Rehabilitation departments need to give stroke and spinal-injury patients long, repeatable walking practice without two therapists moving the legs by hand. They need a treadmill gait trainer: powered leg braces walk the patient in step with the belt while a harness takes part of the body weight.

The buyer equips clinics and installs each machine in an existing dry, indoor room, where the floor may be uneven and the ceiling can't be relied on. Patients arrive by wheelchair from behind, with helpers. One therapist sets leg lengths and pelvis width by hand and needs room beside the patient. Sessions run through the working day.

A stop within reach of either hand must cut drive power even after one electrical fault. A hanging patient must be lowerable in a power cut. Medical electrical safety rules (IEC 60601-1) apply.

This is a mid-priced machine: cost matters, but after safety. The maker is a sheet-metal and machining shop. At this volume it can't pay back steel moulds.

| Target | Limit |
|---|---|
| Volume | 60 a year |
| Patient, fully lifted | up to 135 kg |
| Hip to knee / knee to ankle | 360–460 / 370–460 mm |
| Pelvis width | 310–490 mm |
| Powered hip / knee flexion | −25 to 40° / 0 to 70° |
| Walking speed | up to 2.8 km/h |
| Lift travel | at least 700 mm |
| Weight relief | up to 600 N, changing by at most 50 N as the body moves 30 mm up or down |
| Walking surface | at least 500 × 1,200 mm |
| Floor space while walking, with access | 4.0 × 1.9 m |
| Height | 2.9 m |
| Machine mass | 850 kg |
| Supply | 220 V, 3 kW |
| Monitor | VESA 100 mount |

# The design

**What the patient asks of the machine**

A 135 kg patient hangs with 1,324 N; I design the rope's path for 1,600 N. His leg weighs about 22 kg, centred 0.4 m below the hip. Held straight at 40° of flexion it needs 22 × 9.81 × 0.4 × sin 40° = 55 Nm, and the brace adds about 22 Nm. Shank, foot and brace need about 26 Nm at the knee. At 2.8 km/h and a stride of 1.04 m, the knee turns some 48° in a sixth of a stride, or 215°/s on average. Sessions are long, so continuous motor torque must cover the static loads.

**One column, behind the right hip**

A ceiling hoist depends on the room. A portal shares the load between two sides, but puts a post on each side where the therapist works. I choose one column behind the right hip, turned 45°, with a boom running diagonally to the patient. It stays clear of the ramp and keeps the left side free of lifting structure.

The price is bending: 1,600 N × 0.87 m = 1,392 Nm. Two 80 × 80 × 5 steel posts see about 25 MPa at their screw holes, so stiffness sizes them. Their bending lowers the rope point by about 5 mm. The boom is two laser-cut 10 mm plates, held by eight M12 screws with shims. Eight levelling feet take up the floor; those under the treadmill screw out only another 6 mm before they begin to leave the frame's tapped flange, so the room's floor must be measured first, and feet with longer studs fitted where it needs more.

**Letting the wheelchair in**

The brace frame occupies the place where the patient enters. Rolling it backward would put it on the ramp, so it hangs on a gate that swings 180° about the column. A 16 mm ball-lock pin holds it shut. If the patient's full weight pushes the frame at the centreline, 410 mm from the hinge, the pin 80 mm from the hinge takes 1,324 × 410 / 80 = 6.8 kN, against about 55 kN in single shear. Friction washers keep the open gate where it is left.

The left handrail hangs from the gate and leaves with it; the right one stands on the base frame.

**Relief that follows each step**

A counterweight giving 600 N weighs 61 kg. At 1.5 steps a second and 30 mm of rise and fall, its inertia alone changes the rope force by 61 × 9.4² × 0.03 = 162 N. Springs do better. The rope passes under a sheave on a sliding carriage, held down by two springs of 2.24 N/mm. A 30 mm body movement shifts the carriage 15 mm and changes the rope force by 4.48 × 15 / 2 = 34 N.

A servo and ball screw stretch the springs by 28 to 308 mm, giving about 60 to 690 N of relief. For a full lift the carriage rests on its upper collars.

The winch has a 90 mm drum, measured at the rope's centre: 1,600 × 0.045 = 72 Nm, against 87 Nm from its 100:1 gearbox. Its motor has a spring brake, which a pull knob on the column releases without power.

**Thin, strong legs**

A motor and gearbox on the joint axis would be about 170 mm long and reach into the handrail's space. Instead one 400 W motor lies behind each hip and another along each thigh, and each drives a 16 × 5 ball screw by toothed belt. The thigh covers are then 92 mm thick over their flat faces.

The lever arm changes with angle, so I check the shortest:

- Hip: 1.27 Nm × 30/24 × 2π / 0.005 m = 1,995 N. At 51 mm and 87% efficiency this gives 88 Nm against 77 needed.
- Knee: 1,596 N at 36 mm gives 50 Nm against 26.

A hip peak of 150 Nm needs 2.9 kN, which nearly fills the 3 kN load cell. The controller holds that limit.

The lever and limb bar are one milled 7075 piece, so drive torque doesn't pass through the joint shaft's key. Two 6004 bearings in milled 6061 side plates carry each joint. The leg motors have no brakes, so staff can move an unpowered leg. A polyurethane buffer catches a knee that coasts into extension.

**A pelvis that rises and falls**

The shortest and tallest legs put the hips roughly 790 to 980 mm above the belt. A parallelogram with 400 mm links covers 713 to 1,192 mm and keeps the pelvic frame upright. A gas spring and a small balancer carry the weight of the frame and the leg braces; their lift, about 590 N together, is an estimate to be tested.

A handwheel turns a right- and left-hand screw that moves both legs equally. Clamping levers set thigh and shank lengths.

**A belt that doesn't drag**

A cloth belt sliding on a board would drag with about 0.25 × 1,324 = 331 N, changing at every step. I use 60 aluminium slats on two toothed belts, which run over 100 ball-bearing rollers. The 1.5 kW motor gives 6 × 20 × 0.9 = 108 Nm at the shaft, or 1.1 kN at the belt, against the 600 N I allow for a patient bracing against it.

Each slat is a T section whose fin tapers away beside the belts. A heel there gives an estimated 165 MPa, to be tested. The alloy yields at about 276 MPa; its fatigue life under daily heel strikes has to be worked out.

**Making sixty a year**

Sixty machines use 3,600 slats, enough to justify an extruded section, sawn and milled at the ends. The treads are cut from extruded rubber strip. The other families need no extrusion die:

- Frames are sawn or laser-cut steel, welded and coated. Closed tubes get vent holes, and most gate and link bores are reamed after welding.
- Column panels are laser-cut from 2 mm steel, and most are folded.
- Side and leg covers are vacuum-formed ABS, with 3° of draft and generous edge radii.
- Leg plates and links are milled; joint shafts, treadmill shafts, sheaves and the drum are turned.

Motors, gearboxes, ball screws, profile rails, bearings and drives are bought.

**Stops and cables**

Each handrail has a palm button in two channels. Each channel drops its own force-guided relay, and either relay cuts the 48 V supply and the drives' torque inputs. A welded contact prevents restarting. An isolating transformer feeds the cabinet's electronics; the monitor has its own mains lead, outside that isolation, and a video lead to the laptop. Their separation and leakage current must be settled to IEC 60601-1 before release.

The four leg drives ride behind the pelvic plate. Eight cores therefore reach the frame, instead of eleven for each of four joints. Screwed clips hold the moving loops at the gate, pelvic frame and hip carriages; cable ties hold those at the thighs.

**Assembly and service**

The welded base comes first, then treadmill drive, mast, cabinet, unloader and hoist. The gate and pelvic frame follow, then the bench-built legs, rails, slats, ramp, most panels and harness. The motor's rear bearer stops at the motor plate, so the endless drive belt can be fitted. The carrier belts have pinned splices. The right side cover lifts off without disturbing the handrail post.

**Check against the brief**

| Target | Verdict |
|---|---|
| 60 a year | The chosen processes suit it and need no steel moulds; the shop's hours for more than one machine a week aren't worked out yet |
| 135 kg | Missed until the cabinet's feet have their ballast: they may begin to lift above roughly 1,300 N, and this patient hangs with 1,324 N; the winch torque is enough; the whole load path to be proof-loaded |
| Leg lengths | Met: 350–470 and 360–475 mm |
| Pelvis width | Met: 290–510 mm |
| Hip flexion | Met with both rails raised 100 mm, which every setting allows: the drive covers −30 to 45°; with lower rails flexion is held to 27° |
| Knee flexion | Missed in one corner: the drive covers 0 to 80°, but with the longest legs and the hip near full extension the foot reaches the gate past about 60°; the controller, given the leg lengths, stops the knee before that |
| Speed | Belt met at 3.2 km/h; knee peaks to be tested against about 288°/s at the full lever; if they exceed it, the knee's 24:24 belt ratio must change |
| Lift | Met: 800 mm |
| Relief | 690 N met; 34 N change from the springs, which leaves 16 N for friction, to be calculated and tested |
| Walking surface | Met: 600 × about 1,400 mm |
| Floor space | Met for the machine with its ramp: about 3.95 × 1.69 m; access isn't shown: 0.21 m of width is left, and the therapist's place has to be laid out |
| Height | Met: 2,578 mm |
| Mass | About 766 kg budgeted, before the ballast; to be weighed |
| Supply | Met: 13 A, 2.9 kVA |
| Monitor | Met: VESA 100 |
| Hand adjustment | Met for leg lengths and pelvis width |
| Stop and manual lowering | Stop missed for the left hand while the gate is open; manual lowering provided, but a sum must show that a light patient turns the 100:1 gearbox back once the brake is released; fault response and lowering to be tested |
| IEC 60601-1, daily endurance | To be tested |
| Cost | Not costed; parts and hours must be priced before release |

Several weak spots stay open:

- Hip flexion past 27° needs both rails raised 100 mm. For short patients with a wide pelvis, the bend in the right rail's stem sets how far it rises. A bend 50 mm higher would stop it at 70 mm; where the bend sits, the rail rises 70 + 50 = 120 mm, with 20 mm to spare.
- Above roughly 1,300 N of rope force, the cabinet's feet may begin to lift; a fully lifted 135 kg patient is at that limit. The cabinet above them is full, so ballast under and behind its base plate must hold them down at 1,600 N; its mass and size have to be worked out within the 1.9 m of floor width and the 84 kg still free.
- The ramp is steep, at 280 / 1,900 or 1:6.8, and a heavy patient needs two helpers. A run 400 mm shorter would make it 1:5.4; this one takes the machine to 3.95 m of the 4.0 m of floor. Trials with a loaded chair must show whether that is enough; if not, the buyer must be asked for floor for a longer run.
- The open gate needs extra floor on the right and takes the left stop button with it. A third palm button, wired into both channels, must be within the left hand's reach while the gate is open; its mount has to be worked out, clear of the ramp and the gate's swing. The gate's parked legs pass a hanging patient by only about 60 mm. Straps on the gate must hold them back, as their motors have no brakes; where the straps hang when not in use has to be worked out, clear of the cables that move with the pelvic frame.
- The thigh cuff's fore-and-aft setting needs a key.

The model that follows has none of the ballast, the third button and the straps yet. All three must be in before release. Would you accept a knee held below 60° in that one corner, or should the gate move back?

design.py (build123d, millimetres) builds the pieces and their assembly, and ends with product, the parts list, where each made piece names the folder of its shop programs. Its other words: bodies: what moves as one, the first standing still; joins: how the copies of a body hold; joints: a tree, each at 0 in the pose drawn; stops: copies that meet at the end of a range; loops: pins that close a linkage; couples: gears, screws, belts and cables; springs: their two ends; cables: drawn only; order: each copy with the way it comes from, and how far; show: about six seconds of the product at work; carries: the load of its use; yearly: how many are made in a year; spec: the ratings, loads, sizes and flows of such a product; drives: what moves each axis; tools: tool points with their payload; harnesses: wires and cables with their ends, holds and runs, cut to length. Part 1 of 6:

FILE: design.py
"""Treadmill gait robot: slat treadmill, side column with hoist and unloader, and two powered leg orthoses on a gate.

x points to the patient's left, y backward and z up; the rope hangs at x = y = 0.
Each chapter has its sizes, its pieces, and a function that fits them in the order of assembly.
"""

import math
from contextlib import contextmanager
from functools import cache

from build123d import *


# ---------------------------------------------------------------- Main sizes
BELT_TOP = 270
BELT_WIDTH = 600
SHAFT_Y = (-695, 805)  # idle shaft in front, driven shaft behind
COLUMN_TURN = -45  # the column's own x runs along the boom
COLUMN_X = (-914, -706)
COLUMN_HALF = 170
BOOM_Z = (2433, 2578)
BOOM_TIP = 92
LEG_X = 300  # middle plane of each orthosis
HIP_Y, HIP_Z = -45, 1190
THIGH = 400
HIP_POSE, HIP_RANGE = 11, (-30, 45)  # flexion
KNEE_POSE, KNEE_RANGE = 20, (0, 80)
THIGH_RANGE = (350, 470)
SHANK_RANGE = (-25, 90)  # knee to ankle 360 to 475
WIDTH_RANGE = (-78, 32)  # of each orthosis; at its widest the shank still passes inside the handrail's post
LINK_POSE, LINK_RANGE = 15, (-15, 70)  # rise of the parallelogram: from a hip 713 above the belt to the park behind the patient
HOIST_RANGE = (0, 800)
GATE_SWING = 180  # takes both orthoses clear of the ramp
SIDES = {"right": -1, "left": 1}

STEEL, SHEET_STEEL, SHAFT_STEEL, STAINLESS = "mild steel S235", "steel DC01", "steel C45", "stainless steel 304"
ALLOY, HARD_ALLOY = "aluminium 6061-T6", "aluminium 7075-T6"
WHITE, PANEL_GREY, FRAME_GREY = "#f0f0ee paint", "#dcdbd7 paint", "#b9b8b2 paint"
WHITE_ABS, CLOTH = "#f2f1f1 plastic", "#161618 fabric"

PITCH = {3: 0.5, 4: 0.7, 5: 0.8, 6: 1, 8: 1.25, 10: 1.5, 12: 1.75, 14: 2, 16: 2}
CLEAR = {3: 3.4, 4: 4.5, 5: 5.5, 6: 6.6, 8: 9, 10: 11, 12: 13.5, 14: 15.5, 16: 17.5}
HOME, CUT = Location(), Mode.SUBTRACT
WAYS = {"+x": (1, 0, 0), "-x": (-1, 0, 0), "+y": (0, 1, 0), "-y": (0, -1, 0), "+z": (0, 0, 1), "-z": (0, 0, -1)}


# ---------------------------------------------------------------- Sketches and features
def both(size, about=0):
    return (about - size, about + size)


def grid(us, vs):
    return [(u, v) for u in us for v in vs]


def polar(radius, angle, about=(0, 0)):
    return (about[0] + radius * math.cos(math.radians(angle)), about[1] + radius * math.sin(math.radians(angle)))


def symmetric(*half):
    return [*half, *[(-u, *rest) for u, *rest in half[::-1]]]


def toward(sign, axis):
    return ("+" if sign > 0 else "-") + axis


def spots(side, level, pattern=((0, 0),)):
    """Places on a face that looks toward side; the pattern holds the other two coordinates, and each z points out."""
    k = "xyz".index(side[1])
    return [Plane((*p[:k], level, *p[k:]), WAYS["+x" if k else "+y"], WAYS[side]).location for p in pattern]


def outline(*corners):
    """A closed sketch through corners (u, v) or (u, v, radius)."""
    with BuildSketch() as sketch:
        Polygon(*[c[:2] for c in corners], align=None)
        for u, v, radius in (c for c in corners if len(c) == 3):
            fillet(sketch.vertices().sort_by_distance((u, v, 0))[0], radius)
    return sketch.sketch


def rectangle(u, v, radius=0):
    round_by = (radius,) if radius else ()
    return outline(*[(*c, *round_by) for c in ((u[0], v[0]), (u[1], v[0]), (u[1], v[1]), (u[0], v[1]))])


def slot(start, end, width):
    with BuildSketch() as sketch:
        SlotCenterPoint(((start[0] + end[0]) / 2, (start[1] + end[1]) / 2), end, width)
    return sketch.sketch


def folded(path, thickness, radius):
    """The section of a bent sheet whose middle runs along the path; a third number at a corner is its own inner radius."""
    points = [Vector(p[:2]) for p in path]
    runs = [(b - a).normalized() for a, b in zip(points, points[1:])]
    faces = {1: [], -1: []}
    for k, point in enumerate(points):
        before, after = runs[max(k - 1, 0)], runs[min(k, len(runs) - 1)]
        mitre = Vector(0, 0, 1).cross(before + after) / (1 + before.dot(after))
        inner = path[k][2] if len(path[k]) == 3 else radius
        for hand, corners in faces.items():
            corner = point + mitre * (hand * thickness / 2)
            bend = inner if hand * before.cross(after).Z > 0 else inner + thickness
            corners.append((corner.X, corner.Y, bend) if 0 < k < len(runs) else (corner.X, corner.Y))
    return outline(*faces[-1], *faces[1][::-1])


def prism(sketch, axis, span, mode=Mode.ADD):
    """Extrudes a sketch, drawn in the two other coordinates, over a span of the axis."""
    way, plane = Vector(WAYS["+" + axis]), {"x": Plane.YZ, "y": Plane.XZ, "z": Plane.XY}[axis]
    extrude(Pos(way * min(span)) * (plane * sketch), max(span) - min(span), dir=way, mode=mode)


def block(x, y, z, mode=Mode.ADD):
    with Locations([tuple(sum(span) / 2 for span in (x, y, z))]):
        Box(*(abs(b - a) for a, b in (x, y, z)), mode=mode)


def box_tube(u, v, wall, axis, span):
    prism(rectangle(both(u / 2), both(v / 2), 2 * wall), axis, span)
    prism(rectangle(both(u / 2 - wall), both(v / 2 - wall), wall), axis, span, CUT)


def bosses(places, d, height):
    with Locations(places):
        Cylinder(d / 2, height, align=(Align.CENTER, Align.CENTER, Align.MIN))


def holes(places, d, depth):
    """Plain holes; a tapped hole is drawn at its major diameter."""
    with Locations(places):
        Cylinder(d / 2, depth, align=(Align.CENTER, Align.CENTER, Align.MAX), mode=CUT)


def lead_ins(places, d, size=0.5):
    with Locations(places):
        Cone(d / 2, d / 2 + size, size, align=(Align.CENTER, Align.CENTER, Align.MAX), mode=CUT)


def sunk_holes(places, screw, depth):
    """For ISO 10642 heads."""
    holes(places, CLEAR[screw], depth)
    lead_ins(places, CLEAR[screw], (2.24 * screw - CLEAR[screw]) / 2)


def turned(*profile, mode=Mode.ADD):
    """Revolves corners (r, z) or (r, z, radius) about z."""
    revolve(Plane.XZ * outline(*profile), Axis.Z, mode=mode)


def ring(bore, d, span, edge=0, mode=Mode.ADD):
    r, (low, high) = d / 2, span
    rim = [(r - edge, low), (r, low + edge), (r, high - edge), (r - edge, high)] if edge else [(r, low), (r, high)]
    turned((bore / 2, low), *rim, (bore / 2, high), mode=mode)


def hexagon(flats, span, mode=Mode.ADD):
    prism(outline(*[polar(flats / math.sqrt(3), 60 * k) for k in range(6)]), "z", span, mode)


def sleeve(bore, d, span, edge=0):
    """A plain round piece: a tube, a washer or, without a bore, a rod."""
    with BuildPart() as piece:
        ring(bore, d, span, edge)
    return piece.part


def other_hand(part, plane):
    with BuildPart() as piece:
        add(part)
        mirror(about=plane, mode=Mode.REPLACE)
    return piece.part


# ---------------------------------------------------------------- Parts list and order of assembly
PIECES, PLACES, BODIES = {}, {}, {"frame": []}
JOINS, JOINTS, STOPS, LOOPS, COUPLES, DRIVES, SPRINGS, CABLES, TOOLS, HARNESSES, ORDER = ([] for _ in range(11))
BENCHES = [ORDER]


def listed(entry):
    def enter(make):
        folder = make.__name__.removeprefix("make_")
        PIECES[folder.replace("_", " ").capitalize()] = entry if "bought" in entry else {"folder": folder, **entry}
        return make
    return enter


def made(material, finish, **more):
    return listed({"material": material, "finish": finish, **more})


def bought(name, material, finish, grams, *threads, **more):
    return listed({"bought": name, "material": material, "finish": finish, "grams": grams, "threads": sum(threads, []), **more})


def tapped(places, d, depth, pitch=None, male=False):
    return [{"male": male, "d": d, "pitch": pitch or PITCH[d], "from": list(p.position), "to": list((p * Pos(0, 0, -depth)).position)} for p in places]


def stud(d, top, length, pitch=None):
    return tapped(spots("+z", top), d, length, pitch, male=True)


class Site:
    """A frame of reference on one body. Each call of put or fit adds copies there, as the next step of the order."""

    def __init__(self, body, frame=HOME):
        self.body, self.frame = body, frame

    def at(self, place=HOME, body=None):
        return Site(body or self.body, self.frame * place)

    def point(self, *xyz):
        return [round(v, 4) for v in (self.frame * Pos(*xyz)).position]

    def way(self, way):
        return [round(v, 6) for v in (self.frame * Pos(*WAYS.get(way, way))).position - self.frame.position]

    def add(self, piece, place=HOME):
        PLACES.setdefault(piece, []).append(self.frame * place)
        BODIES.setdefault(self.body, []).append(name := f"{piece}-{len(PLACES[piece])}")
        return name

    def step(self, names, way="+z", travel=60):
        """way is a side, a list of moves from the place outward, or the word for a band that is laid in place."""
        if isinstance(way, list):
            how = {"path": [self.way(move) for move in way]}
        else:
            how = {"from": self.way(way), "travel": travel} if way in WAYS else {"in_place": way}
        BENCHES[-1].append({"put": list(names), **how})
        return names

    def put(self, piece, way="+z", travel=60, at=HOME):
        return self.step([self.add(piece, at)], way, travel)[0]

    def swing_in(self, at, axis, angle):
        """The last step ends with a turn."""
        BENCHES[-1][-1]["turn"] = {"at": self.point(*at), "axis": self.way(axis), "angle": angle}

    def put_all(self, piece, places, way="+z", travel=60):
        return self.step([self.add(piece, place) for place in places], way, travel)

    def fit(self, piece, places, travel=40):
        """Copies that come in along their own z."""
        return self.at(places[0]).step([self.add(piece, place) for place in places], "+z", travel)

    def screws(self, kind, d, length, places, travel=0):
        PIECES[piece := f"{kind} screw M{d}x{length}"] = {"bought": f"{SCREW_NORMS[kind]} M{d}x{length}", "finish": "zinc steel"}
        return self.fit(piece, places, travel or length + 2)

    def unit(self, fixed, moving, body, way="+z", travel=60, turn=0):
        """Both parts of a bought unit; the second belongs to another body."""
        return self.step([self.add(fixed), self.at(body=body).add(moving, Rot(0, 0, turn))], way, travel)

    def joint(self, name, kind, body, at=(0, 0, 0), axis="+z", **more):
        JOINTS.append({"name": name, "type": kind, "on": self.body, "moves": body, "at": self.point(*at), "axis": self.way(axis), **more})
        return self.at(body=body)

    @contextmanager
    def group(self, name, way="+z", travel=100):
        """What is fitted inside is built on a bench, and then brought in as one."""
        BENCHES.append([])
        yield
        steps = BENCHES.pop()
        BENCHES[-1].append({"group": name, "steps": steps})
        self.step(["@" + name], way, travel)


def join(kind, first, *others):
    JOINS.extend([first, other, kind] for other in others)
    return first


def stop(joint, at, *between):
    STOPS.append({"joint": joint, "at": at, "between": list(between)})


FLOOR = Site("frame")
COLUMN = FLOOR.at(Rot(0, 0, COLUMN_TURN))

# ---------------------------------------------------------------- Standard parts
# Screws, studs and slotted nuts without a lock nut go in with medium-strength thread locker.
SCREW_NORMS = {"Cap": "ISO4762", "Button": "ISO7380", "Sunk": "ISO10642", "Set": "ISO4026", "Hexagon": "ISO4017"}
CAP_HEAD = {3: 5.5, 4: 7, 5: 8.5, 6: 10, 8: 13, 10: 16, 12: 18, 14: 21, 16: 24}
CAP_KEY = {3: 2.5, 4: 3, 5: 4, 6: 5, 8: 6, 10: 8, 12: 10, 14: 12, 16: 14}
LOW_KEY = {3: 2, 4: 2.5, 5: 3, 6: 4, 8: 5}
BUTTON_HEAD = {3: 5.7, 4: 7.6, 5: 9.5, 6: 10.5, 8: 14}
NUT_FLATS, NUT_HEIGHT = CAP_HEAD | {5: 8}, {5: 4.7, 6: 5.2, 8: 6.8, 10: 8.4, 12: 10.8, 14: 12.8, 16: 14.8}
WASHER = {12: (24, 2.5), 16: (30, 3)}
PIECES.update({f"Nut M{d}": {"bought": f"ISO4032 M{d}"} for d in (5, 6, 8, 10, 14, 16)})
PIECES.update({f"Lock nut M{d}": {"bought": f"ISO7040 M{d}"} for d in (10, 12, 16)})
PIECES.update({f"Washer M{d}": {"bought": f"ISO7089 M{d}"} for d in WASHER})
PIVOT_D, PIVOT_THREAD, BUSH_D, BUSH_FLANGE, BUSH_BODY = 16, 18, 22, 3, 13
SERVO_SIDE, SERVO_PILOT, SERVO_SHAFT, SERVO_FLANGE = 60, 50, 14, 8
SERVO_HOLES = [polar(35, 45 + 90 * k) for k in range(4)]
SERVO_OUTLET = (0, 35, -85)  # where the leads leave, toward the flange


def cap_screw(d, length):
    r, head = d / 2, CAP_HEAD[d] / 2
    with BuildPart() as screw:
        turned((0, -length), (r - 0.4, -length), (r, 0.4 - length), (r, 0), (head, 0), (head, 0.9 * d), (head - 0.1 * d, d), (0, d))
        hexagon(CAP_KEY[d], (0.45 * d, d), CUT)
    return screw.part


def button_screw(d, length):
    r, head = d / 2, BUTTON_HEAD[d] / 2
    with BuildPart() as screw:
        turned((0, -length), (r, -length), (r, 0), (head, 0), (head, 0.08 * d), (0.75 * head, 0.45 * d, 0.7 * d), (0.42 * head, 0.55 * d), (0, 0.55 * d))
        hexagon(LOW_KEY[d], (0.22 * d, d), CUT)
    return screw.part


def sunk_screw(d, length):
    with BuildPart() as screw:
        turned((0, -length), (d / 2, -length), (d / 2, -0.62 * d), (1.12 * d, 0), (0, 0))
        hexagon(LOW_KEY[d], (-0.44 * d, 0), CUT)
    return screw.part


def set_screw(d, length):
    with BuildPart() as screw:
        ring(0, d, (-length, 0), 0.1 * d)
        hexagon(d / 2, (-d / 2, 0), CUT)
    return screw.part


def hexagon_screw(d, length):
    with BuildPart() as screw:
        ring(0, d, (-length, 0))
        hexagon(CAP_HEAD[d], (0, 0.64 * d))
    return screw.part


def nut(d):
    with BuildPart() as piece:
        hexagon(NUT_FLATS[d], (0, NUT_HEIGHT[d]))
        Hole(d / 2)
    return piece.part


def lock_nut(d):
    with BuildPart() as piece:
        hexagon(NUT_FLATS[d], (0, NUT_HEIGHT[d]))
        ring(0, CAP_HEAD[d] - 1.1, (0, NUT_HEIGHT[d] + 0.3 * d), 1)
        Hole(d / 2)
    return piece.part


def washer(d):
    return sleeve(d + 1, WASHER[d][0], (0, WASHER[d][1]))


def standoff(d, flats, height, male, female):
    with BuildPart() as post:
        ring(0, d, (-male, 0))
        hexagon(flats, (0, height))
        holes(spots("+z", height), d, female)
    return post.part


def shoulder_screw(d, shoulder, thread, length, head, height):
    with BuildPart() as screw:
        ring(0, thread, (-length, 0))
        ring(0, d - 0.04, (0, shoulder))
        ring(0, head, (shoulder, shoulder + height), 0.6)
        hexagon(d / 2, (shoulder + height / 2, shoulder + height), CUT)
    return screw.part


@bought("shoulder screw ISO 7379 16 x 20, M12", "alloy steel", "blackened steel", 82, stud(12, 0, PIVOT_THREAD))
def make_pivot_screw():
    return shoulder_screw(PIVOT_D, 20, 12, PIVOT_THREAD, 24, 11)


@bought("shoulder screw ISO 7379 8 x 10, M6", "alloy steel", "blackened steel", 11, stud(6, 0, 11))
def make_trunnion_screw():
    return shoulder_screw(8, 10, 6, 11, 13, 5.5)


def flanged_bush(shaft, d):
    with BuildPart() as bush:
        ring(shaft + 0.04, d + 0.05, (-BUSH_BODY, 0))
        ring(shaft + 0.04, d + 6, (0, BUSH_FLANGE))
    return bush.part


@bought("sintered bronze flanged bush 16 x 22 x 16", "sintered bronze", "bronze", 24)
def make_pivot_bush():
    return flanged_bush(PIVOT_D, BUSH_D)


def clamp_lever(d, length, reach):
    with BuildPart() as lever:
        turned((0, -length), (d / 2, -length), (d / 2, 0), (d, 0), (d, 4), (d + 1, 4), (d + 1, 20, 3), (0, 20))
        prism(outline((0, 8), (reach, 23, 2), (reach, 30, 2), (0, 18)), "y", both(4))
    return lever.part


@bought("adjustable clamping lever M6 x 16, lever 45 mm", "zinc", "black paint", 37, stud(6, 0, 16))
def make_small_lever():
    return clamp_lever(6, 16, 45)


@bought("adjustable clamping lever M6 x 25, lever 45 mm", "zinc", "black paint", 39, stud(6, 0, 25))
def make_shank_lever():
    return clamp_lever(6, 25, 45)


@bought("adjustable clamping lever M8 x 32, lever 45 mm", "zinc", "black paint", 60, stud(8, 0, 32))
def make_thigh_lever():
    return clamp_lever(8, 32, 45)


@bought("adjustable clamping lever M8 x 20, lever 110 mm", "zinc", "chrome", 140, stud(8, 0, 20))
def make_rail_lever():
    return clamp_lever(8, 20, 110)


@bought("lifting eye bolt DIN 580 M8", "mild steel", "zinc steel", 60, stud(8, 0, 13))
def make_eye_bolt():
    with BuildPart() as bolt:
        ring(0, 8, (-13, 0))
        turned((0, 0), (10, 0), (10, 2), (7.5, 6), (0, 6))
        with Locations((0, 0, 19)):
            Torus(14, 4, rotation=(90, 0, 0))
    return bolt.part


PLUG_SIZES = {"pluggable 5.08 3": (15.3, 15, 8), "JST XH 8": (22.3, 5.7, 5), "JST XH 10": (27.3, 5.7, 5), "JST VH 2": (7.9, 8.5, 7), "RJ45": (13.5, 13, 2),
              "Mega-Fit 2x2": (13.4, 13, 10), "Micro-Fit 2x3": (9.9, 8.3, 7),
              "barrel": (9.5, 9.5, 2), "USB-A": (16, 8, 2), "HDMI": (20, 10, 2), "C13": (25, 17, 2), "C19": (34, 27, 2),  # mouths only
              **{f"Mini-Fit 2x{n}": (1.2 + 4.2 * n, 9.6, 9) for n in range(1, 10)}}


def sockets(ports):
    for plug, place in ports.values():
        with Locations(place):
            Box(*(size + 0.6 for size in PLUG_SIZES[plug]), align=(Align.CENTER, Align.CENTER, Align.MAX), mode=CUT)


def servo_stator(length):
    """60 mm servo flange: face on z = 0, pilot 50, four holes on a circle of 70."""
    with BuildPart() as motor:
        prism(rectangle(both(SERVO_SIDE / 2), both(SERVO_SIDE / 2), 3), "z", (-length, 0))
        for u, v in grid((-1, 1), (-1, 1)):
            block((19.5 * u, 31 * u), (19.5 * v, 31 * v), (-length, -SERVO_FLANGE), CUT)
        ring(0, SERVO_PILOT - 0.04, (0, 3))
        block(both(8), (SERVO_SIDE / 2, 40), (SERVO_OUTLET[2] - 18, SERVO_OUTLET[2]))
        holes(spots("+z", 0, SERVO_HOLES), CLEAR[5], SERVO_FLANGE)
        holes(spots("+z", 3), SERVO_SHAFT + 0.1, 83)
        ring(0, 31, (-76, -14), mode=CUT)
    return motor.part


def keyed_shaft(d, span, key, key_span, rise=0.4):
    ring(0, d - 0.02, span, 0.5)
    block((0, d / 2 + rise * key), both(key / 2), key_span)


LEG_SERVO = "brushless servo motor 60 mm, 48 V 400 W, 1.27 Nm, 3000 rpm, with encoder"
BRAKED_SERVO = "brushless servo motor 60 mm, 48 V 400 W, 1.27 Nm, 3000 rpm, with multi-turn absolute encoder and spring brake with hand release"
BRAKE_LEVER = (58, 0, -122)


@bought(LEG_SERVO, "steel", "black paint", 1000)
def make_leg_stator():
    return servo_stator(110)


@bought(LEG_SERVO, "steel", "bright steel", 350)
def make_leg_rotor():
    with BuildPart() as rotor:
        keyed_shaft(SERVO_SHAFT, (-80, 30), 5, (12, 28))
        ring(0, 30, (-75, -15))
    return rotor.part


@bought(BRAKED_SERVO, "steel", "black paint", 1450)
def make_braked_stator():
    case, (reach, _, level) = servo_stator(145), BRAKE_LEVER
    with BuildPart() as motor:
        add(case)
        block((SERVO_SIDE / 2, reach + 6), both(5), (level - 4, level))
    return motor.part


@bought(BRAKED_SERVO, "steel", "bright steel", 400)
def make_braked_rotor():
    return make_leg_rotor()


class BeltDrive:
    """A toothed belt round two pulleys, the first at the origin and the second on +x."""

    def __init__(self, pitch, first, second, teeth, land, depth, back):
        self.pitch, self.counts, self.teeth, self.land, self.depth, self.back = pitch, (first, second), teeth, land, depth, back
        self.radii = r1, r2 = [n * pitch / math.tau for n in self.counts]
        free = (teeth - (first + second) / 2) * pitch
        self.centres = (free + math.sqrt(free**2 - 8 * (r1 - r2) ** 2)) / 4
        self.lean = math.degrees(math.asin((r1 - r2) / self.centres))
        self.run = math.sqrt(self.centres**2 - (r1 - r2) ** 2)
        self.phases = [90 - self.lean + math.degrees(s / r) for s, r in ((pitch / 2, r1), (self.run - pitch / 2, r2))]

    def place(self, s, height):
        """The point that lies s along the loop and height outside the pitch line, and the angle of the normal there."""
        s %= self.teeth * self.pitch
        ends = ((0, 0), self.radii[0]), ((self.centres, 0), self.radii[1])
        for (start, r_start), (end, r_end), normal, wrap in ((*ends, 90 - self.lean, 180 - 2 * self.lean), (*ends[::-1], self.lean - 90, 360)):
            if s <= self.run:
                return polar(s, normal - 90, polar(r_start + height, normal, start)), normal
            s -= self.run
            if (angle := math.degrees(s / r_end)) <= wrap:
                return polar(r_end + height, normal - angle, end), normal - angle
            s -= r_end * math.radians(wrap)

    def loop(self, height):
        (r1, r2), far = [r + height for r in self.radii], (self.centres, 0)
        a, b, c, d = polar(r1, 90 - self.lean), polar(r2, 90 - self.lean, far), polar(r2, self.lean - 90, far), polar(r1, self.lean - 90)
        with BuildSketch() as sketch:
            with BuildLine():
                Line(a, b)
                ThreePointArc(b, polar(r2, 0, far), c)
                Line(c, d)
                ThreePointArc(d, (-r1, 0), a)
            make_face()
        return sketch.sketch

    def belt(self, width):
        form = ((-0.24, 0), (-0.15, self.depth), (0.15, self.depth), (0.24, 0))
        inside = [self.place((k + 0.5 + u) * self.pitch, 0.008 * self.pitch - self.land - h)[0] for k in range(self.teeth) for u, h in form]
        extrude(Face(self.loop(self.back).wire(), [Wire.make_polygon(inside)]).moved(Pos(0, 0, -width / 2)), width, dir=WAYS["+z"])

    def wheel(self, which, span):
        count, r = self.counts[which], self.radii[which] - self.land
        root, mouth, floor = r - 1.1 * self.depth, 0.3 * self.pitch, 0.18 * self.pitch
        groove = outline((r + 0.1, -mouth), (r + 0.1, mouth), (root, floor, 0.16 * self.pitch), (root, -floor, 0.16 * self.pitch))
        with BuildSketch() as sketch:
            Circle(r)
            with PolarLocations(0, count):
                add(groove, mode=CUT)
        prism(sketch.sketch, "z", span)

    def pulley(self, which, width, bore, key, flanges=(-1, 1)):
        """With a keyway toward +x and an M4 set screw opposite."""
        with BuildPart() as pulley:
            self.wheel(which, both(width / 2 + 1))
            for end in flanges:
                ring(0, round(2 * self.radii[which]) + 4, sorted((end * (width / 2 + 1), end * (width / 2 + 2.5))))
            Hole(bore / 2)
            block((0, bore / 2 + 0.45 * key), both(key / 2), both(width), CUT)
            holes(spots("+x", 0), 4, self.radii[which])
        return pulley.part


def pulley_thread(bore):
    return tapped(spots("+x", -bore / 2), 4, 8)


def fit_pulley(site, piece, bore, way):
    with site.group(f"{piece} on {site.body}", way, 40):
        name = site.put(piece)
        site.screws("Set", 4, 6, spots("-x", -bore / 2 - 6))
    return name


# ---------------------------------------------------------------- Treadmill
CARRIER = BeltDrive(20, 30, 30, 180, land=1.5, depth=5, back=4.5)  # T20
MAIN_DRIVE = BeltDrive(8, 24, 48, 100, land=0.7, depth=3.3, back=1.7)  # HTD 8M
SLAT_PITCH, SLAT_WIDTH, SLAT_PLATE, TREAD = 60, 57, 10, 3
SLAT_FIN, SLAT_FIN_HALF, FIN_SLOPE, FIN_RUN_OUT = 24, 223, 20, 40  # the fin tapers into the plate beside each belt
FIN_TAPER = SLAT_FIN / math.tan(math.radians(FIN_SLOPE))
SLAT_SECTION = symmetric((3, -SLAT_FIN), (3, 0), (SLAT_WIDTH / 2, 0), (SLAT_WIDTH / 2, SLAT_PLATE))
TREAD_SECTION = symmetric((SLAT_WIDTH / 2, 0), (SLAT_WIDTH / 2, TREAD - 1), (SLAT_WIDTH / 2 - 1, TREAD))
CARRIER_X, CARRIER_WIDTH, CARRIER_TEETH, SLAT_BOLT, INSERT_DEPTH = 264, 66, 26, 7, 7
SHAFT_Z, SHAFT_D, SHAFT_HALF = BELT_TOP - 113, 35, 358
JOURNAL_D, JOURNAL_X, SHAFT_KEY, KEY_SEAT = 25, 305, 10, 5
PULLEY_HALF, PULLEY_FLANGE, PULLEY_HUB = CARRIER_TEETH / 2 + 0.5, 5, 14
PULLEY_SCREW = [(0, PULLEY_HALF + PULLEY_HUB / 2)]
WEB_X, CHANNEL_Z, FLANGE_X = (310, 318), (82, 268), 400
DECK_X, DECK_Z, DECK_WALL, DECK_EDGE, DECK_NOSE, DRAFT = (303, 443), (85, 272), 4, 35, 115, 3
DECK_SCREWS = [(x, y + dy) for y in (-675, 190, 660) for x, dy in ((342, 0), (388, 0), (365, 38))]
FOOT_X, FOOT_Y, RAMP_BOLT = 365, (-500, 60, 645), (370, 720)
CROSS_Y, CROSS_DEPTH, BEARER_DEPTH = (-520, -100, 400), 80, 60
GUSSET_T, GUSSET_REACH, GUSSET_TOE, GUSSET_SNIPE = 10, 76, 10, 15  # the snipe clears the channel's bend
BEARER_Y = 680  # the bearer ends at the motor plate, so that nothing welded passes through the endless drive belt
UNIT_BOLTS = grid((0,), both(49.5))  # UCFL 205
JACK_Y = SHAFT_Y[0] + 60
ROLLER_D, ROLLER_Z, ROLLER_PITCH, RAIL_IN = 26, SHAFT_Z + 81, 28, 298  # each slat lies on two rollers a side
ROLLER_Y = [SHAFT_Y[0] + 64 + ROLLER_PITCH * k for k in range(50)]
ROLLER_RAIL_BOLTS = [(y + ROLLER_PITCH / 2, ROLLER_Z - 16) for y in ROLLER_Y[::12]]
STRIP_X, STRIP_Z = (BELT_WIDTH / 2 + 1, WEB_X[0]), (ROLLER_Z + 11, ROLLER_Z + 26)  # guides the slats' ends
STRIP_SCREWS = [(sum(STRIP_X) / 2, y + ROLLER_PITCH / 2) for y in ROLLER_Y[3::7]]
DRIVE_Y, DRIVE_X, MOTOR_PLATE_X = SHAFT_Y[1] - MAIN_DRIVE.centres, -188, (-160, -150)
GEARBOX_HOLES = [polar(50, 90 * k) for k in range(4)]  # between and beside the runs of the drive belt
GEARBOX_LENGTH, BELT_MOTOR_HOLES = 140, [polar(65, 45 + 90 * k) for k in range(4)]
WEB_PORT, COVER_PORT = (455, 150), (505, 135)  # cable ways
POST_X, POST_Y, POST_BOLTS = 368, 350, grid(both(22), both(36))
POST_HOLES = [(u - POST_X, POST_Y + v) for u, v in POST_BOLTS]
COVER_JOINT = POST_Y - 65  # the right cover comes off without the post
FRONT_X, FRONT_Y, FRONT_TOP = (-420, 520), (-930, -810), 216
BEAM_Y, BEAM_BOLTS, POLE_X = -875, both(25), 455
FRONT_SCREWS = grid((-380, 50, 480), (110,))
BASE_Z, BASE_BACK, CABINET_FEET = (62, 82), -1085, grid((-1055,), both(115))
MAST_BOLTS = [*grid((-938,), (-125, -45, 45, 125)), (-800, -115), (-800, 115), (-740, -115), (-740, 60)]
SKIRT_Z, SKIRT_X = 108, {-1: (-1064, -936, -676, -487), 1: (-1064, -936)}
PLINTH_UPPER_SCREW = (SKIRT_X[-1][2], 240)
RAMP_Y, RAMP_HALF, RAMP_TOP, KERB = (842, 960, 2860), 390, 280, 50  # the sill's shoulders, crest and toe
# The sill's tongue covers the slats from 40 before they begin to fan; its nose dips to 4 over the flat run, and has a bevel.
SILL_T, SILL_EDGE, SILL_KNEE, SILL_DIP, TONGUE_HALF = 6, SHAFT_Y[1] - SLAT_PITCH / 2 - 40, SHAFT_Y[1] - 20, 3, BELT_WIDTH / 2 + 10
SILL_PLUGS = grid((-300, -100, 100, 300), (904,))  # plug welds to the bearer
SILL_LIP = (SILL_EDGE, RAMP_TOP - SILL_DIP - 1)  # foot of the bevel
LANDING_RIB_Y = 912
RAMP_SLOPE = math.degrees(math.atan2(RAMP_TOP - 3, RAMP_Y[2] - RAMP_Y[1]))
SLAT_STATIONS = [CARRIER.place((k + 0.5) * SLAT_PITCH, CARRIER.back) for k in range(CARRIER.teeth * CARRIER.pitch // SLAT_PITCH)]
SLAT_PLACES = [Plane((*point, 0), WAYS["+z"], (*polar(1, normal), 0)).location for point, normal in SLAT_STATIONS]
BELT_INSERTS = [place * Pos(x, 0, 0) for place in SLAT_PLACES for x in both(SLAT_BOLT)]
SLAT_HOLES = [(x + dx, 0) for x in both(CARRIER_X) for dx in both(SLAT_BOLT)]


@made(STEEL, FRAME_GREY)
def make_left_channel():
    wall, (low, top), web = WEB_X[1] - WEB_X[0], CHANNEL_Z, sum(WEB_X) / 2
    with BuildPart() as channel:
        prism(folded([(FLANGE_X, low + wall / 2), (web, low + wall / 2), (web, top - wall / 2), (FLANGE_X, top - wall / 2)], wall, 10), "y", SHAFT_Y)
        for y, out in zip(SHAFT_Y, (-1, 1)):  # forked noses for the end shafts
            block((WEB_X[0], FLANGE_X), (y, y - 60 * out), (low, low + 28), CUT)
            prism(outline((y - 45 * out, 88, 4), (y + 48 * out, 88, 15), (y + 48 * out, 232, 15), (y - 45 * out, 232)), "x", WEB_X)
            prism(slot((y - 8 * out, SHAFT_Z), (y + 60 * out, SHAFT_Z), 30), "x", WEB_X, CUT)
            for _, z in UNIT_BOLTS:
                prism(slot((y - 8, SHAFT_Z + z), (y + 8, SHAFT_Z + z), CLEAR[14]), "x", WEB_X, CUT)
        holes(spots("+x", WEB_X[1], ROLLER_RAIL_BOLTS), CLEAR[8], wall)
        holes(spots("+z", top, DECK_SCREWS), 6, wall)
        holes(spots("-z", low, grid((FOOT_X,), FOOT_Y)), 16, wall)
        holes(spots("-z", low, [RAMP_BOLT]), 8, wall)
    return channel.part


@made(STEEL, FRAME_GREY)
def make_right_channel():
    plain, wall = other_hand(make_left_channel(), Plane.YZ), WEB_X[1] - WEB_X[0]
    with BuildPart() as channel:
        add(plain)
        holes(spots("-x", -WEB_X[1], [WEB_PORT]), 40, wall)
        holes(spots("+z", CHANNEL_Z[1], POST_HOLES), 8, wall)
        holes(spots("+z", CHANNEL_Z[1], [(-POST_X, POST_Y)]), 20, wall)
    return channel.part


@made(STEEL, FRAME_GREY)
def make_channel_gusset():  # leads the column's moment from the right channel's lower flange into the rear cross tube
    web, floor, top = -WEB_X[1], CHANNEL_Z[0] + WEB_X[1] - WEB_X[0], SHAFT_Z + CROSS_DEPTH / 2
    toe = web - GUSSET_REACH
    with BuildPart() as gusset:
        prism(outline((toe, floor), (web - GUSSET_SNIPE, floor), (web, floor + GUSSET_SNIPE), (web, top), (web - GUSSET_TOE, top), (toe, floor + GUSSET_TOE)), "y", both(GUSSET_T / 2))
    return gusset.part


def frame_tube(start, depth):
    with BuildPart() as tube:
        box_tube(40, depth, 4, "x", (start, WEB_X[0]))
        holes(spots("-z", -depth / 2), 5, 4)  # vent
    return tube.part


@made(STEEL, FRAME_GREY)
def make_cross_tube():
    return frame_tube(-WEB_X[0], CROSS_DEPTH)


@made(STEEL, FRAME_GREY)
def make_motor_bearer():
    return frame_tube(MOTOR_PLATE_X[1], BEARER_DEPTH)


@made(STEEL, FRAME_GREY)
def make_motor_plate():
    with BuildPart() as plate:
        prism(rectangle((CROSS_Y[2] + 20, BEARER_Y + 26), both(62, SHAFT_Z), 20), "x", MOTOR_PLATE_X)
        for (u, v), d in [((0, 0), 61), *((p, CLEAR[8]) for p in GEARBOX_HOLES)]:  # slots tighten the drive belt
            prism(slot((DRIVE_Y + u - 4, SHAFT_Z + v), (DRIVE_Y + u + 4, SHAFT_Z + v), d), "x", MOTOR_PLATE_X, CUT)
        holes(spots("+x", MOTOR_PLATE_X[1], [WEB_PORT]), 40, 10)
    return plate.part


@made(STEEL, FRAME_GREY)
def make_outrigger():
    with BuildPart() as tube:
        box_tube(60, 40, 4, "x", (0, 380))
    return tube.part


@made(STEEL, FRAME_GREY)
def make_front_stub():
    with BuildPart() as stub:
        block(both(30), (-45, 335), (-20, 0))
        holes(spots("+z", 0, grid((0,), BEAM_BOLTS)), CLEAR[8], 20)
    return stub.part


@made(STEEL, FRAME_GREY)
def make_front_beam():
    with BuildPart() as beam:
        box_tube(100, 120, 8, "x", (FRONT_X[0] + 10, FRONT_X[1] - 6))
        holes(spots("-y", -50, [(x, z - CHANNEL_Z[0] - 60) for x, z in FRONT_SCREWS]), 4, 8)
        holes(spots("-z", -60, grid(both(FOOT_X), BEAM_BOLTS)), 8, 8)
    return beam.part


@made(STEEL, FRAME_GREY)
def make_pole_pad():
    with BuildPart() as pad:
        prism(rectangle(both(52), both(36), 6), "z", (-12, 0))
        holes(spots("+z", 0, [(v, u) for u, v in POST_BOLTS]), 8, 12)
    return pad.part


@made(STEEL, FRAME_GREY)
def make_base_plate():
    half, edge = COLUMN_HALF - 2, -445  # the slanted edge lies under the right channel
    with BuildPart() as plate:
        prism(outline((BASE_BACK, -half, 5), (edge + half, -half, 5), (edge - half, half, 5), (BASE_BACK, half, 5)), "z", BASE_Z)
        holes(spots("+z", BASE_Z[1], MAST_BOLTS + CABINET_FEET), 16, 20)
        holes(spots("+z", BASE_Z[1], EARTH_STUDS), 5, 20)
        holes(spots("+z", BASE_Z[1], STARTER_BOLTS), 4, 10)
    return plate.part


def panel_lug(*levels):
    with BuildPart() as lug:
        block(both(10), (-10, 0), (BASE_Z[1], levels[-1] + 12))
        holes(spots("+y", 0, grid((0,), levels)), 4, 10)
    return lug.part


@made(STEEL, FRAME_GREY)
def make_skirt_lug():
    return panel_lug(SKIRT_Z)


@made(STEEL, FRAME_GREY)
def make_plinth_lug():
    return panel_lug(SKIRT_Z, PLINTH_UPPER_SCREW[1])


@made(STEEL, FRAME_GREY)
def make_jack_lug():
    with BuildPart() as lug:
        Box(30, 15, 30)
        holes(spots("+y", 7.5), 10, 15)
    return lug.part


@bought("levelling foot M16 x 80, base 50, rubber pad, 800 kg", "steel", "zinc steel", 240, stud(16, 96, 68))
def make_levelling_foot():
    with BuildPart() as foot:
        turned((0, 0), (25, 0), (25, 9), (12, 18), (8, 18), (8, 96), (0, 96))
        hexagon(19, (18, 28))
    return foot.part


@made(STEEL, "zinc steel")
def make_roller_rail():
    with BuildPart() as rail:
        block((RAIL_IN, WEB_X[0]), (ROLLER_Y[0] - 16, ROLLER_Y[-1] + 16), (STRIP_Z[0] - 40, STRIP_Z[0]))
        holes(spots("+x", WEB_X[0], grid(ROLLER_Y, (ROLLER_Z,))), 10, 12)
        holes(spots("+x", WEB_X[0], ROLLER_RAIL_BOLTS), 8, 12)
        holes(spots("+z", STRIP_Z[0], STRIP_SCREWS), 4, 12)
    return rail.part


@made("acetal (POM)", "black plastic")
def make_guide_strip():
    with BuildPart() as strip:
        block(STRIP_X, (ROLLER_Y[2], ROLLER_Y[-3]), STRIP_Z)
        holes(spots("+z", STRIP_Z[1], STRIP_SCREWS), CLEAR[4], STRIP_Z[1] - STRIP_Z[0])
    return strip.part


@bought("sealed ball-bearing track roller 26 x 12 with M10 stud", "bearing steel", "bright steel", 55, stud(10, 0, 11))
def make_track_roller():  # stud and turning ring as one
    with BuildPart() as roller:
        ring(0, 10, (-11, 0))
        ring(0, 16, (0, 2))
        ring(0, ROLLER_D, (2, 14))
        hexagon(5, (10, 14), CUT)
    return roller.part


def key_plan(z):
    """DIN 6885 A 10 x 8 x 36."""
    return slot(*grid((0,), both(13, z)), SHAFT_KEY)


def end_shaft(keys):
    r, journal = SHAFT_D / 2, JOURNAL_D / 2  # bright bar h9; the journals as insert bearings take them
    half = [(r, JOURNAL_X - 12), (journal, JOURNAL_X), (journal, SHAFT_HALF - 1), (journal - 1, SHAFT_HALF), (0, SHAFT_HALF)]
    with BuildPart() as shaft:
        turned(*half, *[(u, -z) for u, z in half[::-1]])
        for z in keys:
            prism(key_plan(z), "x", (r - KEY_SEAT, r), CUT)
    return shaft.part


@made(SHAFT_STEEL, "blackened steel")
def make_idle_shaft():
    return end_shaft(both(CARRIER_X))


@made(SHAFT_STEEL, "blackened steel")
def make_driven_shaft():
    return end_shaft((*both(CARRIER_X), DRIVE_X))


@bought("parallel key DIN 6885 A 10 x 8 x 36", "steel", "bright steel", 21)
def make_shaft_key():
    with BuildPart() as key:
        prism(key_plan(0), "x", (0, 8))
    return key.part


@made(ALLOY, "aluminium")
def make_end_pulley():
    """Its flange stands outside the belt's teeth; the slats tie both belts, so the two flanges track them."""
    top = PULLEY_HALF + PULLEY_HUB
    with BuildPart() as pulley:
        CARRIER.wheel(0, both(PULLEY_HALF))
        bosses(spots("-z", -PULLEY_HALF), 2 * (CARRIER.radii[0] - CARRIER.land), PULLEY_FLANGE)
        bosses(spots("+z", PULLEY_HALF), 64, PULLEY_HUB)
        holes(spots("+z", PULLEY_HALF, [polar(60, 30 + 60 * k) for k in range(6)]), 36, 2 * top)
        holes(spots("+z", top), SHAFT_D, 2 * top)
        lead_ins(spots("+z", top), SHAFT_D)
        block((0, SHAFT_D / 2 + 3.3), both(SHAFT_KEY / 2), both(top), CUT)
        holes(spots("-x", -32, PULLEY_SCREW), 6, 20)
    return pulley.part


FLANGE_UNIT = "oval flange bearing unit UCFL 205, sealed, with set screws"


@bought(FLANGE_UNIT, "cast iron", "#35506e paint", 530)
def make_flange_housing():
    with BuildPart() as housing:
        prism(outline((0, -86, 15), (39, 0, 34), (0, 86, 15), (-39, 0, 34)), "z", (0, 14))
        ring(0, 68, (14, 27))
        Hole(17.05)
        holes(spots("+z", 14, UNIT_BOLTS), 16, 14)
        block((34, 40), both(20), (0, 27), CUT)
    return housing.part


@bought(FLANGE_UNIT, "bearing steel", "bright steel", 110, tapped(spots("+x", 17, [(0, 31.5)]), 5, 4.5))
def make_flange_insert():
    with BuildPart() as insert:
        ring(JOURNAL_D, 34, (2, 36))
        holes(spots("+x", 17, [(0, 31.5)]), 5, 8)
    return insert.part


@bought("polyurethane timing belt T20, 3600 long, 66 wide, with running lanes, M5 inserts and a pinned splice", "rubber", "#3a3a3a rubber", 1900, tapped(BELT_INSERTS, 5, INSERT_DEPTH), flexible=True)
def make_carrier_belt():
    teeth = [CARRIER.place((k + 0.5) * CARRIER.pitch, -CARRIER.land) for k in range(CARRIER.teeth)]
    tooth = extrude(outline((0.3, -4.8), (0.3, 4.8), (-CARRIER.depth, 2.6), (-CARRIER.depth, -2.6)), CARRIER_TEETH / 2, both=True)
    with BuildPart() as belt:
        prism(CARRIER.loop(CARRIER.back), "z", both(CARRIER_WIDTH / 2))
        prism(CARRIER.loop(-CARRIER.land), "z", both(CARRIER_WIDTH / 2), CUT)
        with Locations([place for place, (_, normal) in zip(SLAT_PLACES, SLAT_STATIONS) if abs(normal) != 90]):  # the seats stay flat round the pulleys
            block(both(CARRIER_WIDTH / 2), both(12), (-2, 0))
        with Locations([Pos(*point) * Rot(0, 0, normal) for point, normal in teeth]):
            add(tooth)
        holes(BELT_INSERTS, 5, INSERT_DEPTH)
    return belt.part


@made(ALLOY, "black paint")
def make_slat():
    with BuildPart() as slat:
        prism(outline(*SLAT_SECTION), "x", both(BELT_WIDTH / 2))
        for end in (-1, 1):
            run_out = (end * SLAT_FIN_HALF, 0, FIN_RUN_OUT), (end * (SLAT_FIN_HALF - 2 * FIN_TAPER), -2 * SLAT_FIN)
            prism(outline(*run_out, *grid((end * BELT_WIDTH,), (-2 * SLAT_FIN, 0))), "y", both(SLAT_WIDTH / 2), CUT)
        sunk_holes(spots("+z", SLAT_PLATE, SLAT_HOLES), 5, SLAT_PLATE)
    return slat.part


@made("rubber EPDM", "#38393b rubber")
def make_tread():
    with BuildPart() as tread:
        prism(outline(*TREAD_SECTION), "x", both(BELT_WIDTH / 2))
        holes(spots("+z", TREAD, SLAT_HOLES), 4, TREAD)  # a key reaches the captive screws
    return tread.part


BELT_GEARBOX = "planetary gearbox 115 mm, 10:1, 120 Nm"
BELT_MOTOR = "synchronous servo motor 110 mm, 220 V 1.5 kW, 6 Nm, 2500 rpm, with encoder and 24 V spring brake, 4 Nm"


@bought(BELT_GEARBOX, "steel", "#2c2e33 paint", 5000, tapped(spots("+z", 0, GEARBOX_HOLES), 8, 18), tapped(spots("-z", -GEARBOX_LENGTH, BELT_MOTOR_HOLES), 8, 18))
def make_belt_gearbox():
    with BuildPart() as gearbox:
        ring(0, 115, (-110, 0), 1)
        ring(0, 60, (0, 4))
        prism(rectangle(both(57), both(57), 6), "z", (-GEARBOX_LENGTH, -110))
        holes(spots("+z", 0, GEARBOX_HOLES), 8, 18)
        holes(spots("-z", -GEARBOX_LENGTH, BELT_MOTOR_HOLES), 8, 18)
        holes(spots("-z", -GEARBOX_LENGTH), 95, 5)
        holes(spots("+z", 4), JOURNAL_D + 0.1, GEARBOX_LENGTH)
        ring(0, 82, (-82, -51), mode=CUT)
    return gearbox.part


@bought(BELT_GEARBOX, "steel", "bright steel", 1500)
def make_belt_gearbox_output():
    with BuildPart() as shaft:
        keyed_shaft(JOURNAL_D, (-60, 56), 8, (22, 54))
        ring(0, 80, (-80.5, -52))  # planet carrier
    return shaft.part


def input_hub(bore, key, span):
    with BuildPart() as hub:
        ring(bore, 25, span)
        block((0, bore / 2 + 0.41 * key), both(key / 2), span, CUT)
    return hub.part


@bought(BELT_GEARBOX, "steel", "bright steel", 85)
def make_belt_gearbox_input():
    return input_hub(19, 5, (6 - GEARBOX_LENGTH, -81))


@bought(BELT_MOTOR, "steel", "black paint", 7000)
def make_belt_stator():
    with BuildPart() as motor:
        prism(rectangle(both(55), both(55), 6), "z", (-12, 0))
        prism(outline(*[polar(59, 22.5 + 45 * k) for k in range(8)]), "z", (-250, -12))
        ring(0, 94.96, (0, 4))
        block((-70, -54), both(18), (-70, -30))  # lead outlet
        holes(spots("+z", 0, BELT_MOTOR_HOLES), CLEAR[8], 12)
        holes(spots("+z", 4), 19.1, 164)
        ring(0, 51, (-141, -29), mode=CUT)
    return motor.part


@bought(BELT_MOTOR, "steel", "bright steel", 1900)
def make_belt_rotor():
    with BuildPart() as rotor:
        keyed_shaft(19, (-160, 50), 5, (15, 46))
        ring(0, 50, (-140, -30))
    return rotor.part


@bought("timing pulley HTD 8M, 24 teeth, 30 mm belt, bore 25, keyway", "steel", "blackened steel", 560, pulley_thread(JOURNAL_D))
def make_drive_pinion():
    return MAIN_DRIVE.pulley(0, 30, JOURNAL_D, 8)


@bought("timing pulley HTD 8M, 48 teeth, 30 mm belt, bore 35, keyway", "steel", "blackened steel", 2480, pulley_thread(SHAFT_D))
def make_drive_wheel():
    return MAIN_DRIVE.pulley(1, 30, SHAFT_D, SHAFT_KEY)


@bought("timing belt round-tooth 8 mm, 30 wide, endless, 800 long, 100 teeth", "rubber", "black rubber", 135, flexible=True)
def make_drive_belt():
    with BuildPart() as belt:
        MAIN_DRIVE.belt(30)
    return belt.part


def deck_form(inset=0, inward=0, downward=0):
    """The left side cover as a solid; with an inset, the room inside it, which is also the forming tool."""
    slope, (low, top) = math.tan(math.radians(DRAFT)), (DECK_Z[0] - downward, DECK_Z[1] - inset)
    foot, crown = (DECK_NOSE - inset + (SHAFT_Z - z) * slope for z in (low, top))
    nose = DECK_NOSE - inset
    with BuildPart() as form:
        prism(outline((SHAFT_Y[0] - foot, low), (SHAFT_Y[1] + foot, low), (SHAFT_Y[1] + crown, top, nose), (SHAFT_Y[0] - crown, top, nose)), "x", (DECK_X[0] - inward, DECK_X[1] + 20))
        split(bisect_by=Plane((DECK_X[1] - inset, 0, DECK_Z[0]), z_dir=(1, 0, slope)), keep=Keep.BOTTOM)
        fillet(form.faces().sort_by(Axis.X)[-1].edges().sort_by(Axis.Z)[1:], DECK_EDGE - inset)
        if inward:
            split(bisect_by=Plane((DECK_X[0] - inward, 0, low), z_dir=(1, 0, -slope)))
    return form.part


@made("ABS", WHITE_ABS)
def make_left_side_cover():
    outside, room = deck_form(), deck_form(DECK_WALL, 20, 20)
    with BuildPart() as cover:
        add(outside)
        add(room, mode=CUT)
        holes(spots("+z", DECK_Z[1], DECK_SCREWS), CLEAR[6], DECK_WALL)
    return cover.part


def right_part(left, end, beyond=-0.5, draft=0):
    """The front (-1) or rear (1) part of a left form, mirrored to the right, and ending beyond the joint."""
    whole = other_hand(left, Plane.YZ)
    with BuildPart() as part:
        add(whole)
        split(bisect_by=Plane((0, COVER_JOINT - end * beyond, DECK_Z[1]), z_dir=(0, end, -math.tan(math.radians(draft)))))
    return part.part

@made("ABS", WHITE_ABS)
def make_right_side_cover():
    return right_part(make_left_side_cover(), -1)


@made("ABS", WHITE_ABS)
def make_rear_side_cover():
    plain = right_part(make_left_side_cover(), 1)
    with BuildPart() as cover:
        add(plain)
        holes(spots("+z", DECK_Z[1], POST_HOLES), 17, DECK_WALL)
        holes(spots("+z", DECK_Z[1], [(-POST_X, POST_Y)]), 20, DECK_WALL)
        holes(spots("-x", -DECK_X[1], [COVER_PORT]), 50, 15)  # cable way under the plinth
    return cover.part


@bought("steel spacer 16 x 8.4 x 4", "steel", "zinc steel", 5)
def make_post_spacer():  # takes the post's screw force past the plastic
    return sleeve(8.4, 16, (0, DECK_WALL))


@made(SHEET_STEEL, WHITE)
def make_front_cover():
    with BuildPart() as cover:
        prism(folded([(BEAM_Y - 51, DECK_Z[0]), (BEAM_Y - 51, FRONT_TOP - 1), (FRONT_Y[1], FRONT_TOP - 1)], 2, 10), "x", FRONT_X)
        holes(spots("-y", BEAM_Y - 52, FRONT_SCREWS), CLEAR[4], 2)
        holes(spots("+z", FRONT_TOP, [(POLE_X + v, BEAM_Y + u) for u, v in POST_BOLTS]), CLEAR[8], 2)
    return cover.part


@made(SHEET_STEEL, WHITE)
def make_front_cover_end():
    with BuildPart() as end:
        prism(outline((BEAM_Y - 50, DECK_Z[0]), (BEAM_Y + 56, DECK_Z[0]), (BEAM_Y + 60, 170), (FRONT_Y[1] - 2, FRONT_TOP - 2), (BEAM_Y - 50, FRONT_TOP - 2, 10)), "x", both(1))
    return end.part


@made(STEEL, WHITE)
def make_ramp_deck():
    with BuildPart() as deck:
        prism(folded([(LANDING_RIB_Y, RAMP_TOP - 1.5), (RAMP_Y[1], RAMP_TOP - 1.5), (RAMP_Y[2], 1.5)], 3, 6), "x", both(RAMP_HALF))
    return deck.part


def sill_plate():
    """As it leaves the press brake."""
    plan = symmetric((TONGUE_HALF, SILL_EDGE - SILL_T), (TONGUE_HALF, RAMP_Y[0], 6), (RAMP_HALF, RAMP_Y[0], 6), (RAMP_HALF, LANDING_RIB_Y))
    with BuildPart() as sill:
        prism(folded([(SILL_EDGE, RAMP_TOP - SILL_DIP), (SILL_KNEE, RAMP_TOP), (LANDING_RIB_Y, RAMP_TOP)], SILL_T, 8), "x", both(RAMP_HALF))
        prism(outline(*plan), "z", both(2 * SILL_T, RAMP_TOP), Mode.INTERSECT)
        holes(spots("+z", RAMP_TOP + SILL_T / 2, SILL_PLUGS), 7, SILL_T)
    return sill.part


@made(STEEL, WHITE)
def make_ramp_sill():
    plate, (y, z) = sill_plate(), SILL_LIP
    with BuildPart() as sill:
        add(plate)
        prism(outline((y - 1, z - 1), (y + SILL_T, z + SILL_T), (y - 1, z + SILL_T)), "x", both(RAMP_HALF), CUT)
    return sill.part


@made(STEEL, WHITE)
def make_ramp_cheek():
    """Carries the deck, and stands above it as a kerb."""
    (_, crest, toe), nose, top = RAMP_Y, LANDING_RIB_Y - 18, RAMP_TOP + 3 + KERB
    with BuildPart() as cheek:
        prism(outline((crest - 30, 0), (toe, 0), (toe, 6 + KERB, 40), (crest, top, 100), (nose, top, 40), (nose, RAMP_TOP - 36), (crest - 30, RAMP_TOP - 76)), "x", both(2))
    return cheek.part


@made(STEEL, WHITE)
def make_ramp_rib():
    with BuildPart() as rib:
        box_tube(30, 30, 2, "x", both(RAMP_HALF))
        holes(spots("-z", -15), 5, 2)  # vent
    return rib.part


@made(STEEL, WHITE)
def make_ramp_tie():
    with BuildPart() as tie:
        block(both(20), (-20, 260), (-6, 0))
        holes(spots("+z", 0), CLEAR[8], 6)
    return tie.part


def rubber_mat(length):
    with BuildPart() as mat:
        prism(rectangle(both(RAMP_HALF - 5), (0, length), 5), "z", (0, 3))
    return mat.part


@made("rubber", "#55565a rubber")
def make_ramp_mat():
    return rubber_mat(RAMP_Y[2] - RAMP_Y[1])


@made("rubber", "#55565a rubber")
def make_landing_mat():
    return rubber_mat(RAMP_Y[1] - LANDING_RIB_Y - 3)


def fit_base():
    channels = [FLOOR.put("Right channel")]
    tubes = FLOOR.put_all("Cross tube", [Pos(0, y, SHAFT_Z) for y in CROSS_Y], "+x")
    seat = join("weld", FLOOR.put("Motor plate", "+y"), tubes[2])
    bearer = join("weld", FLOOR.put("Motor bearer", "+x", at=Pos(0, BEARER_Y, SHAFT_Z)), seat)
    channels.append(join("weld", FLOOR.put("Left channel", "+x"), bearer))
    stubs = FLOOR.put_all("Front stub", [Pos(x, BEAM_Y, CHANNEL_Z[0]) for x in both(FOOT_X)], "-z")
    for channel, stub, side in zip(channels, stubs, (-1, 1)):
        join("weld", channel, stub, *tubes, FLOOR.put("Jack lug", toward(side, "x"), 100, Pos(side * (WEB_X[1] + 15), JACK_Y, SHAFT_Z)))
    join("weld", channels[0], FLOOR.put("Channel gusset", "-x", 100, Pos(0, CROSS_Y[2], 0)))
    plate = join("weld", COLUMN.put("Base plate", "-z"), channels[0])
    join("weld", plate, *COLUMN.put_all("Outrigger", [Pos(x, y, BASE_Z[0] - 20) for x, y in ((-775, -130), (-930, 60))], "-z"))
    for side, xs in SKIRT_X.items():
        for x in xs:
            join("weld", plate, COLUMN.put("Plinth lug" if x == PLINTH_UPPER_SCREW[0] else "Skirt lug", at=Pos(x, side * (COLUMN_HALF - 2), 0) * Rot(0, 0, 90 - 90 * side)))
    for site, under, pattern in ((FLOOR, CHANNEL_Z[0], grid(both(FOOT_X), FOOT_Y)), (COLUMN, BASE_Z[0], CABINET_FEET)):
        site.fit("Nut M16", spots("-z", under, pattern))
        site.put_all("Levelling foot", spots("+z", 0, pattern), "-z")


def across(x, y):
    """A site on an axis across the treadmill; its z is the product's x."""
    return FLOOR.at(spots("+x", x, [(y, SHAFT_Z)])[0])


def fit_treadmill_drive():
    gear, turn = across(MOTOR_PLATE_X[1], DRIVE_Y).at(Rot(180, 0, 0)), MAIN_DRIVE.phases[0]
    motor = gear.at(Pos(0, 0, -GEARBOX_LENGTH))
    gear.joint("belt pinion", "hinge", "belt pinion")
    motor.joint("belt rotor", "hinge", "belt rotor")
    with FLOOR.group("belt motor", [(62, 0, 0), (0, 0, 200)]):
        _, output, hub = gear.step([gear.add("Belt gearbox"), gear.at(body="belt pinion").add("Belt gearbox output", Rot(0, 0, -turn)), gear.at(body="belt rotor").add("Belt gearbox input")])
        servo = motor.unit("Belt stator", "Belt rotor", "belt rotor", "-z")
        WIRED["belt"] = lead(servo[0], motor, (-62, 0, -30), "+z")
        motor.screws("Cap", 8, 25, spots("-z", -12, BELT_MOTOR_HOLES))
    gear.screws("Cap", 8, 25, spots("+z", 10, GEARBOX_HOLES), 90)
    pinion = fit_pulley(across(DRIVE_X, DRIVE_Y).at(Rot(0, 0, turn), "belt pinion"), "Drive pinion", JOURNAL_D, "-z")
    for name, side in SIDES.items():
        rail = FLOOR.at(Pos(0, sum(SHAFT_Y) * (side < 0), 0) * Rot(0, 0, 90 - 90 * side))
        with rail.group(f"{name} roller rail", [(-12, 0, 0), (0, 0, 100)]):
            rail.put("Roller rail")
            rail.fit("Track roller", spots("-x", RAIL_IN, grid(ROLLER_Y, (ROLLER_Z,))))
            rail.put("Guide strip")
            rail.screws("Button", 4, 25, spots("+z", STRIP_Z[1], STRIP_SCREWS))
        rail.screws("Cap", 8, 20, spots("+x", WEB_X[1], ROLLER_RAIL_BOLTS))
    pulleys = []
    for y, out, name, piece in zip(SHAFT_Y, (-1, 1), ("idler", "belt"), ("Idle shaft", "Driven shaft")):
        shaft = across(0, y).joint(name, "hinge", piece.lower(), axis="-z").at(Rot(0, 0, CARRIER.phases[0]))
        with FLOOR.group(piece.lower(), toward(out, "y"), 150):
            shaft.put(piece)
            if out > 0:
                shaft.put("Shaft key", "+x", at=Pos(SHAFT_D / 2 - KEY_SEAT, 0, DRIVE_X))
                wheel = fit_pulley(shaft.at(Pos(0, 0, DRIVE_X)), "Drive wheel", SHAFT_D, [(0, 0, -200)])
            for side in (-1, 1):
                shaft.put("Shaft key", "+x", at=Pos(SHAFT_D / 2 - KEY_SEAT, 0, side * CARRIER_X))
                seat = shaft.at(Pos(0, 0, side * CARRIER_X) * Rot(90 + 90 * side, 0, 0))
                pulleys.append(seat.put("End pulley", "-z", 130))
                seat.screws("Set", 6, 12, spots("-x", -SHAFT_D / 2 - 12, PULLEY_SCREW))
        for side in (-1, 1):
            unit = FLOOR.at(spots(toward(side, "x"), side * WEB_X[1], [(y, SHAFT_Z)])[0])
            unit.unit("Flange housing", "Flange insert", shaft.body, turn=90 - 90 * out)
            unit.at(body=shaft.body).screws("Set", 5, 5, spots(toward(out, "x"), out * (JOURNAL_D / 2 + 5), [(0, 31.5)]))
            unit.screws("Cap", 14, 35, spots("+z", 14, UNIT_BOLTS))
            unit.fit("Nut M14", spots("-z", WEB_X[0] - WEB_X[1], UNIT_BOLTS), 14)
    for x in both(WEB_X[1] + 15):  # jack screws tension the slat belt
        FLOOR.fit("Nut M10", spots("+y", JACK_Y + 7.5, [(x, SHAFT_Z)]))
        FLOOR.screws("Hexagon", 10, 55, spots("+y", SHAFT_Y[0] + 34 + 55, [(x, SHAFT_Z)]))
    belt = across(DRIVE_X, DRIVE_Y).put("Drive belt", "wound")  # hung over the driven shaft before that goes in
    carriers = [across(x, SHAFT_Y[0]).put("Carrier belt", "wound") for x in both(CARRIER_X)]
    for k, carrier in enumerate(carriers):
        COUPLES.append({"follows": "idler", "drive": "belt", "ratio": 1, "between": pulleys[k::2], "belt": carrier})
    COUPLES.append({"follows": "belt pinion", "drive": "belt", "between": [pinion, wheel], "belt": belt})
    COUPLES.append({"follows": "belt rotor", "drive": "belt pinion", "ratio": 10, "between": [hub, output], "unit": True})
    DRIVES.append({"joint": "belt", "by": servo, "rated": 105, "peak": 220, "speed": 534, "brake": True})  # 3.2 km/h


def fit_side_covers():
    BARE["channel"] = BARE["stub"] = ORDER[-1]
    FLOOR.put("Rear side cover", "+z", 220)
    for name, side in SIDES.items():
        FLOOR.put(f"{name.capitalize()} side cover", "+z", 220)
        FLOOR.screws("Button", 6, 12, spots("+z", DECK_Z[1], [(side * x, y) for x, y in DECK_SCREWS]))
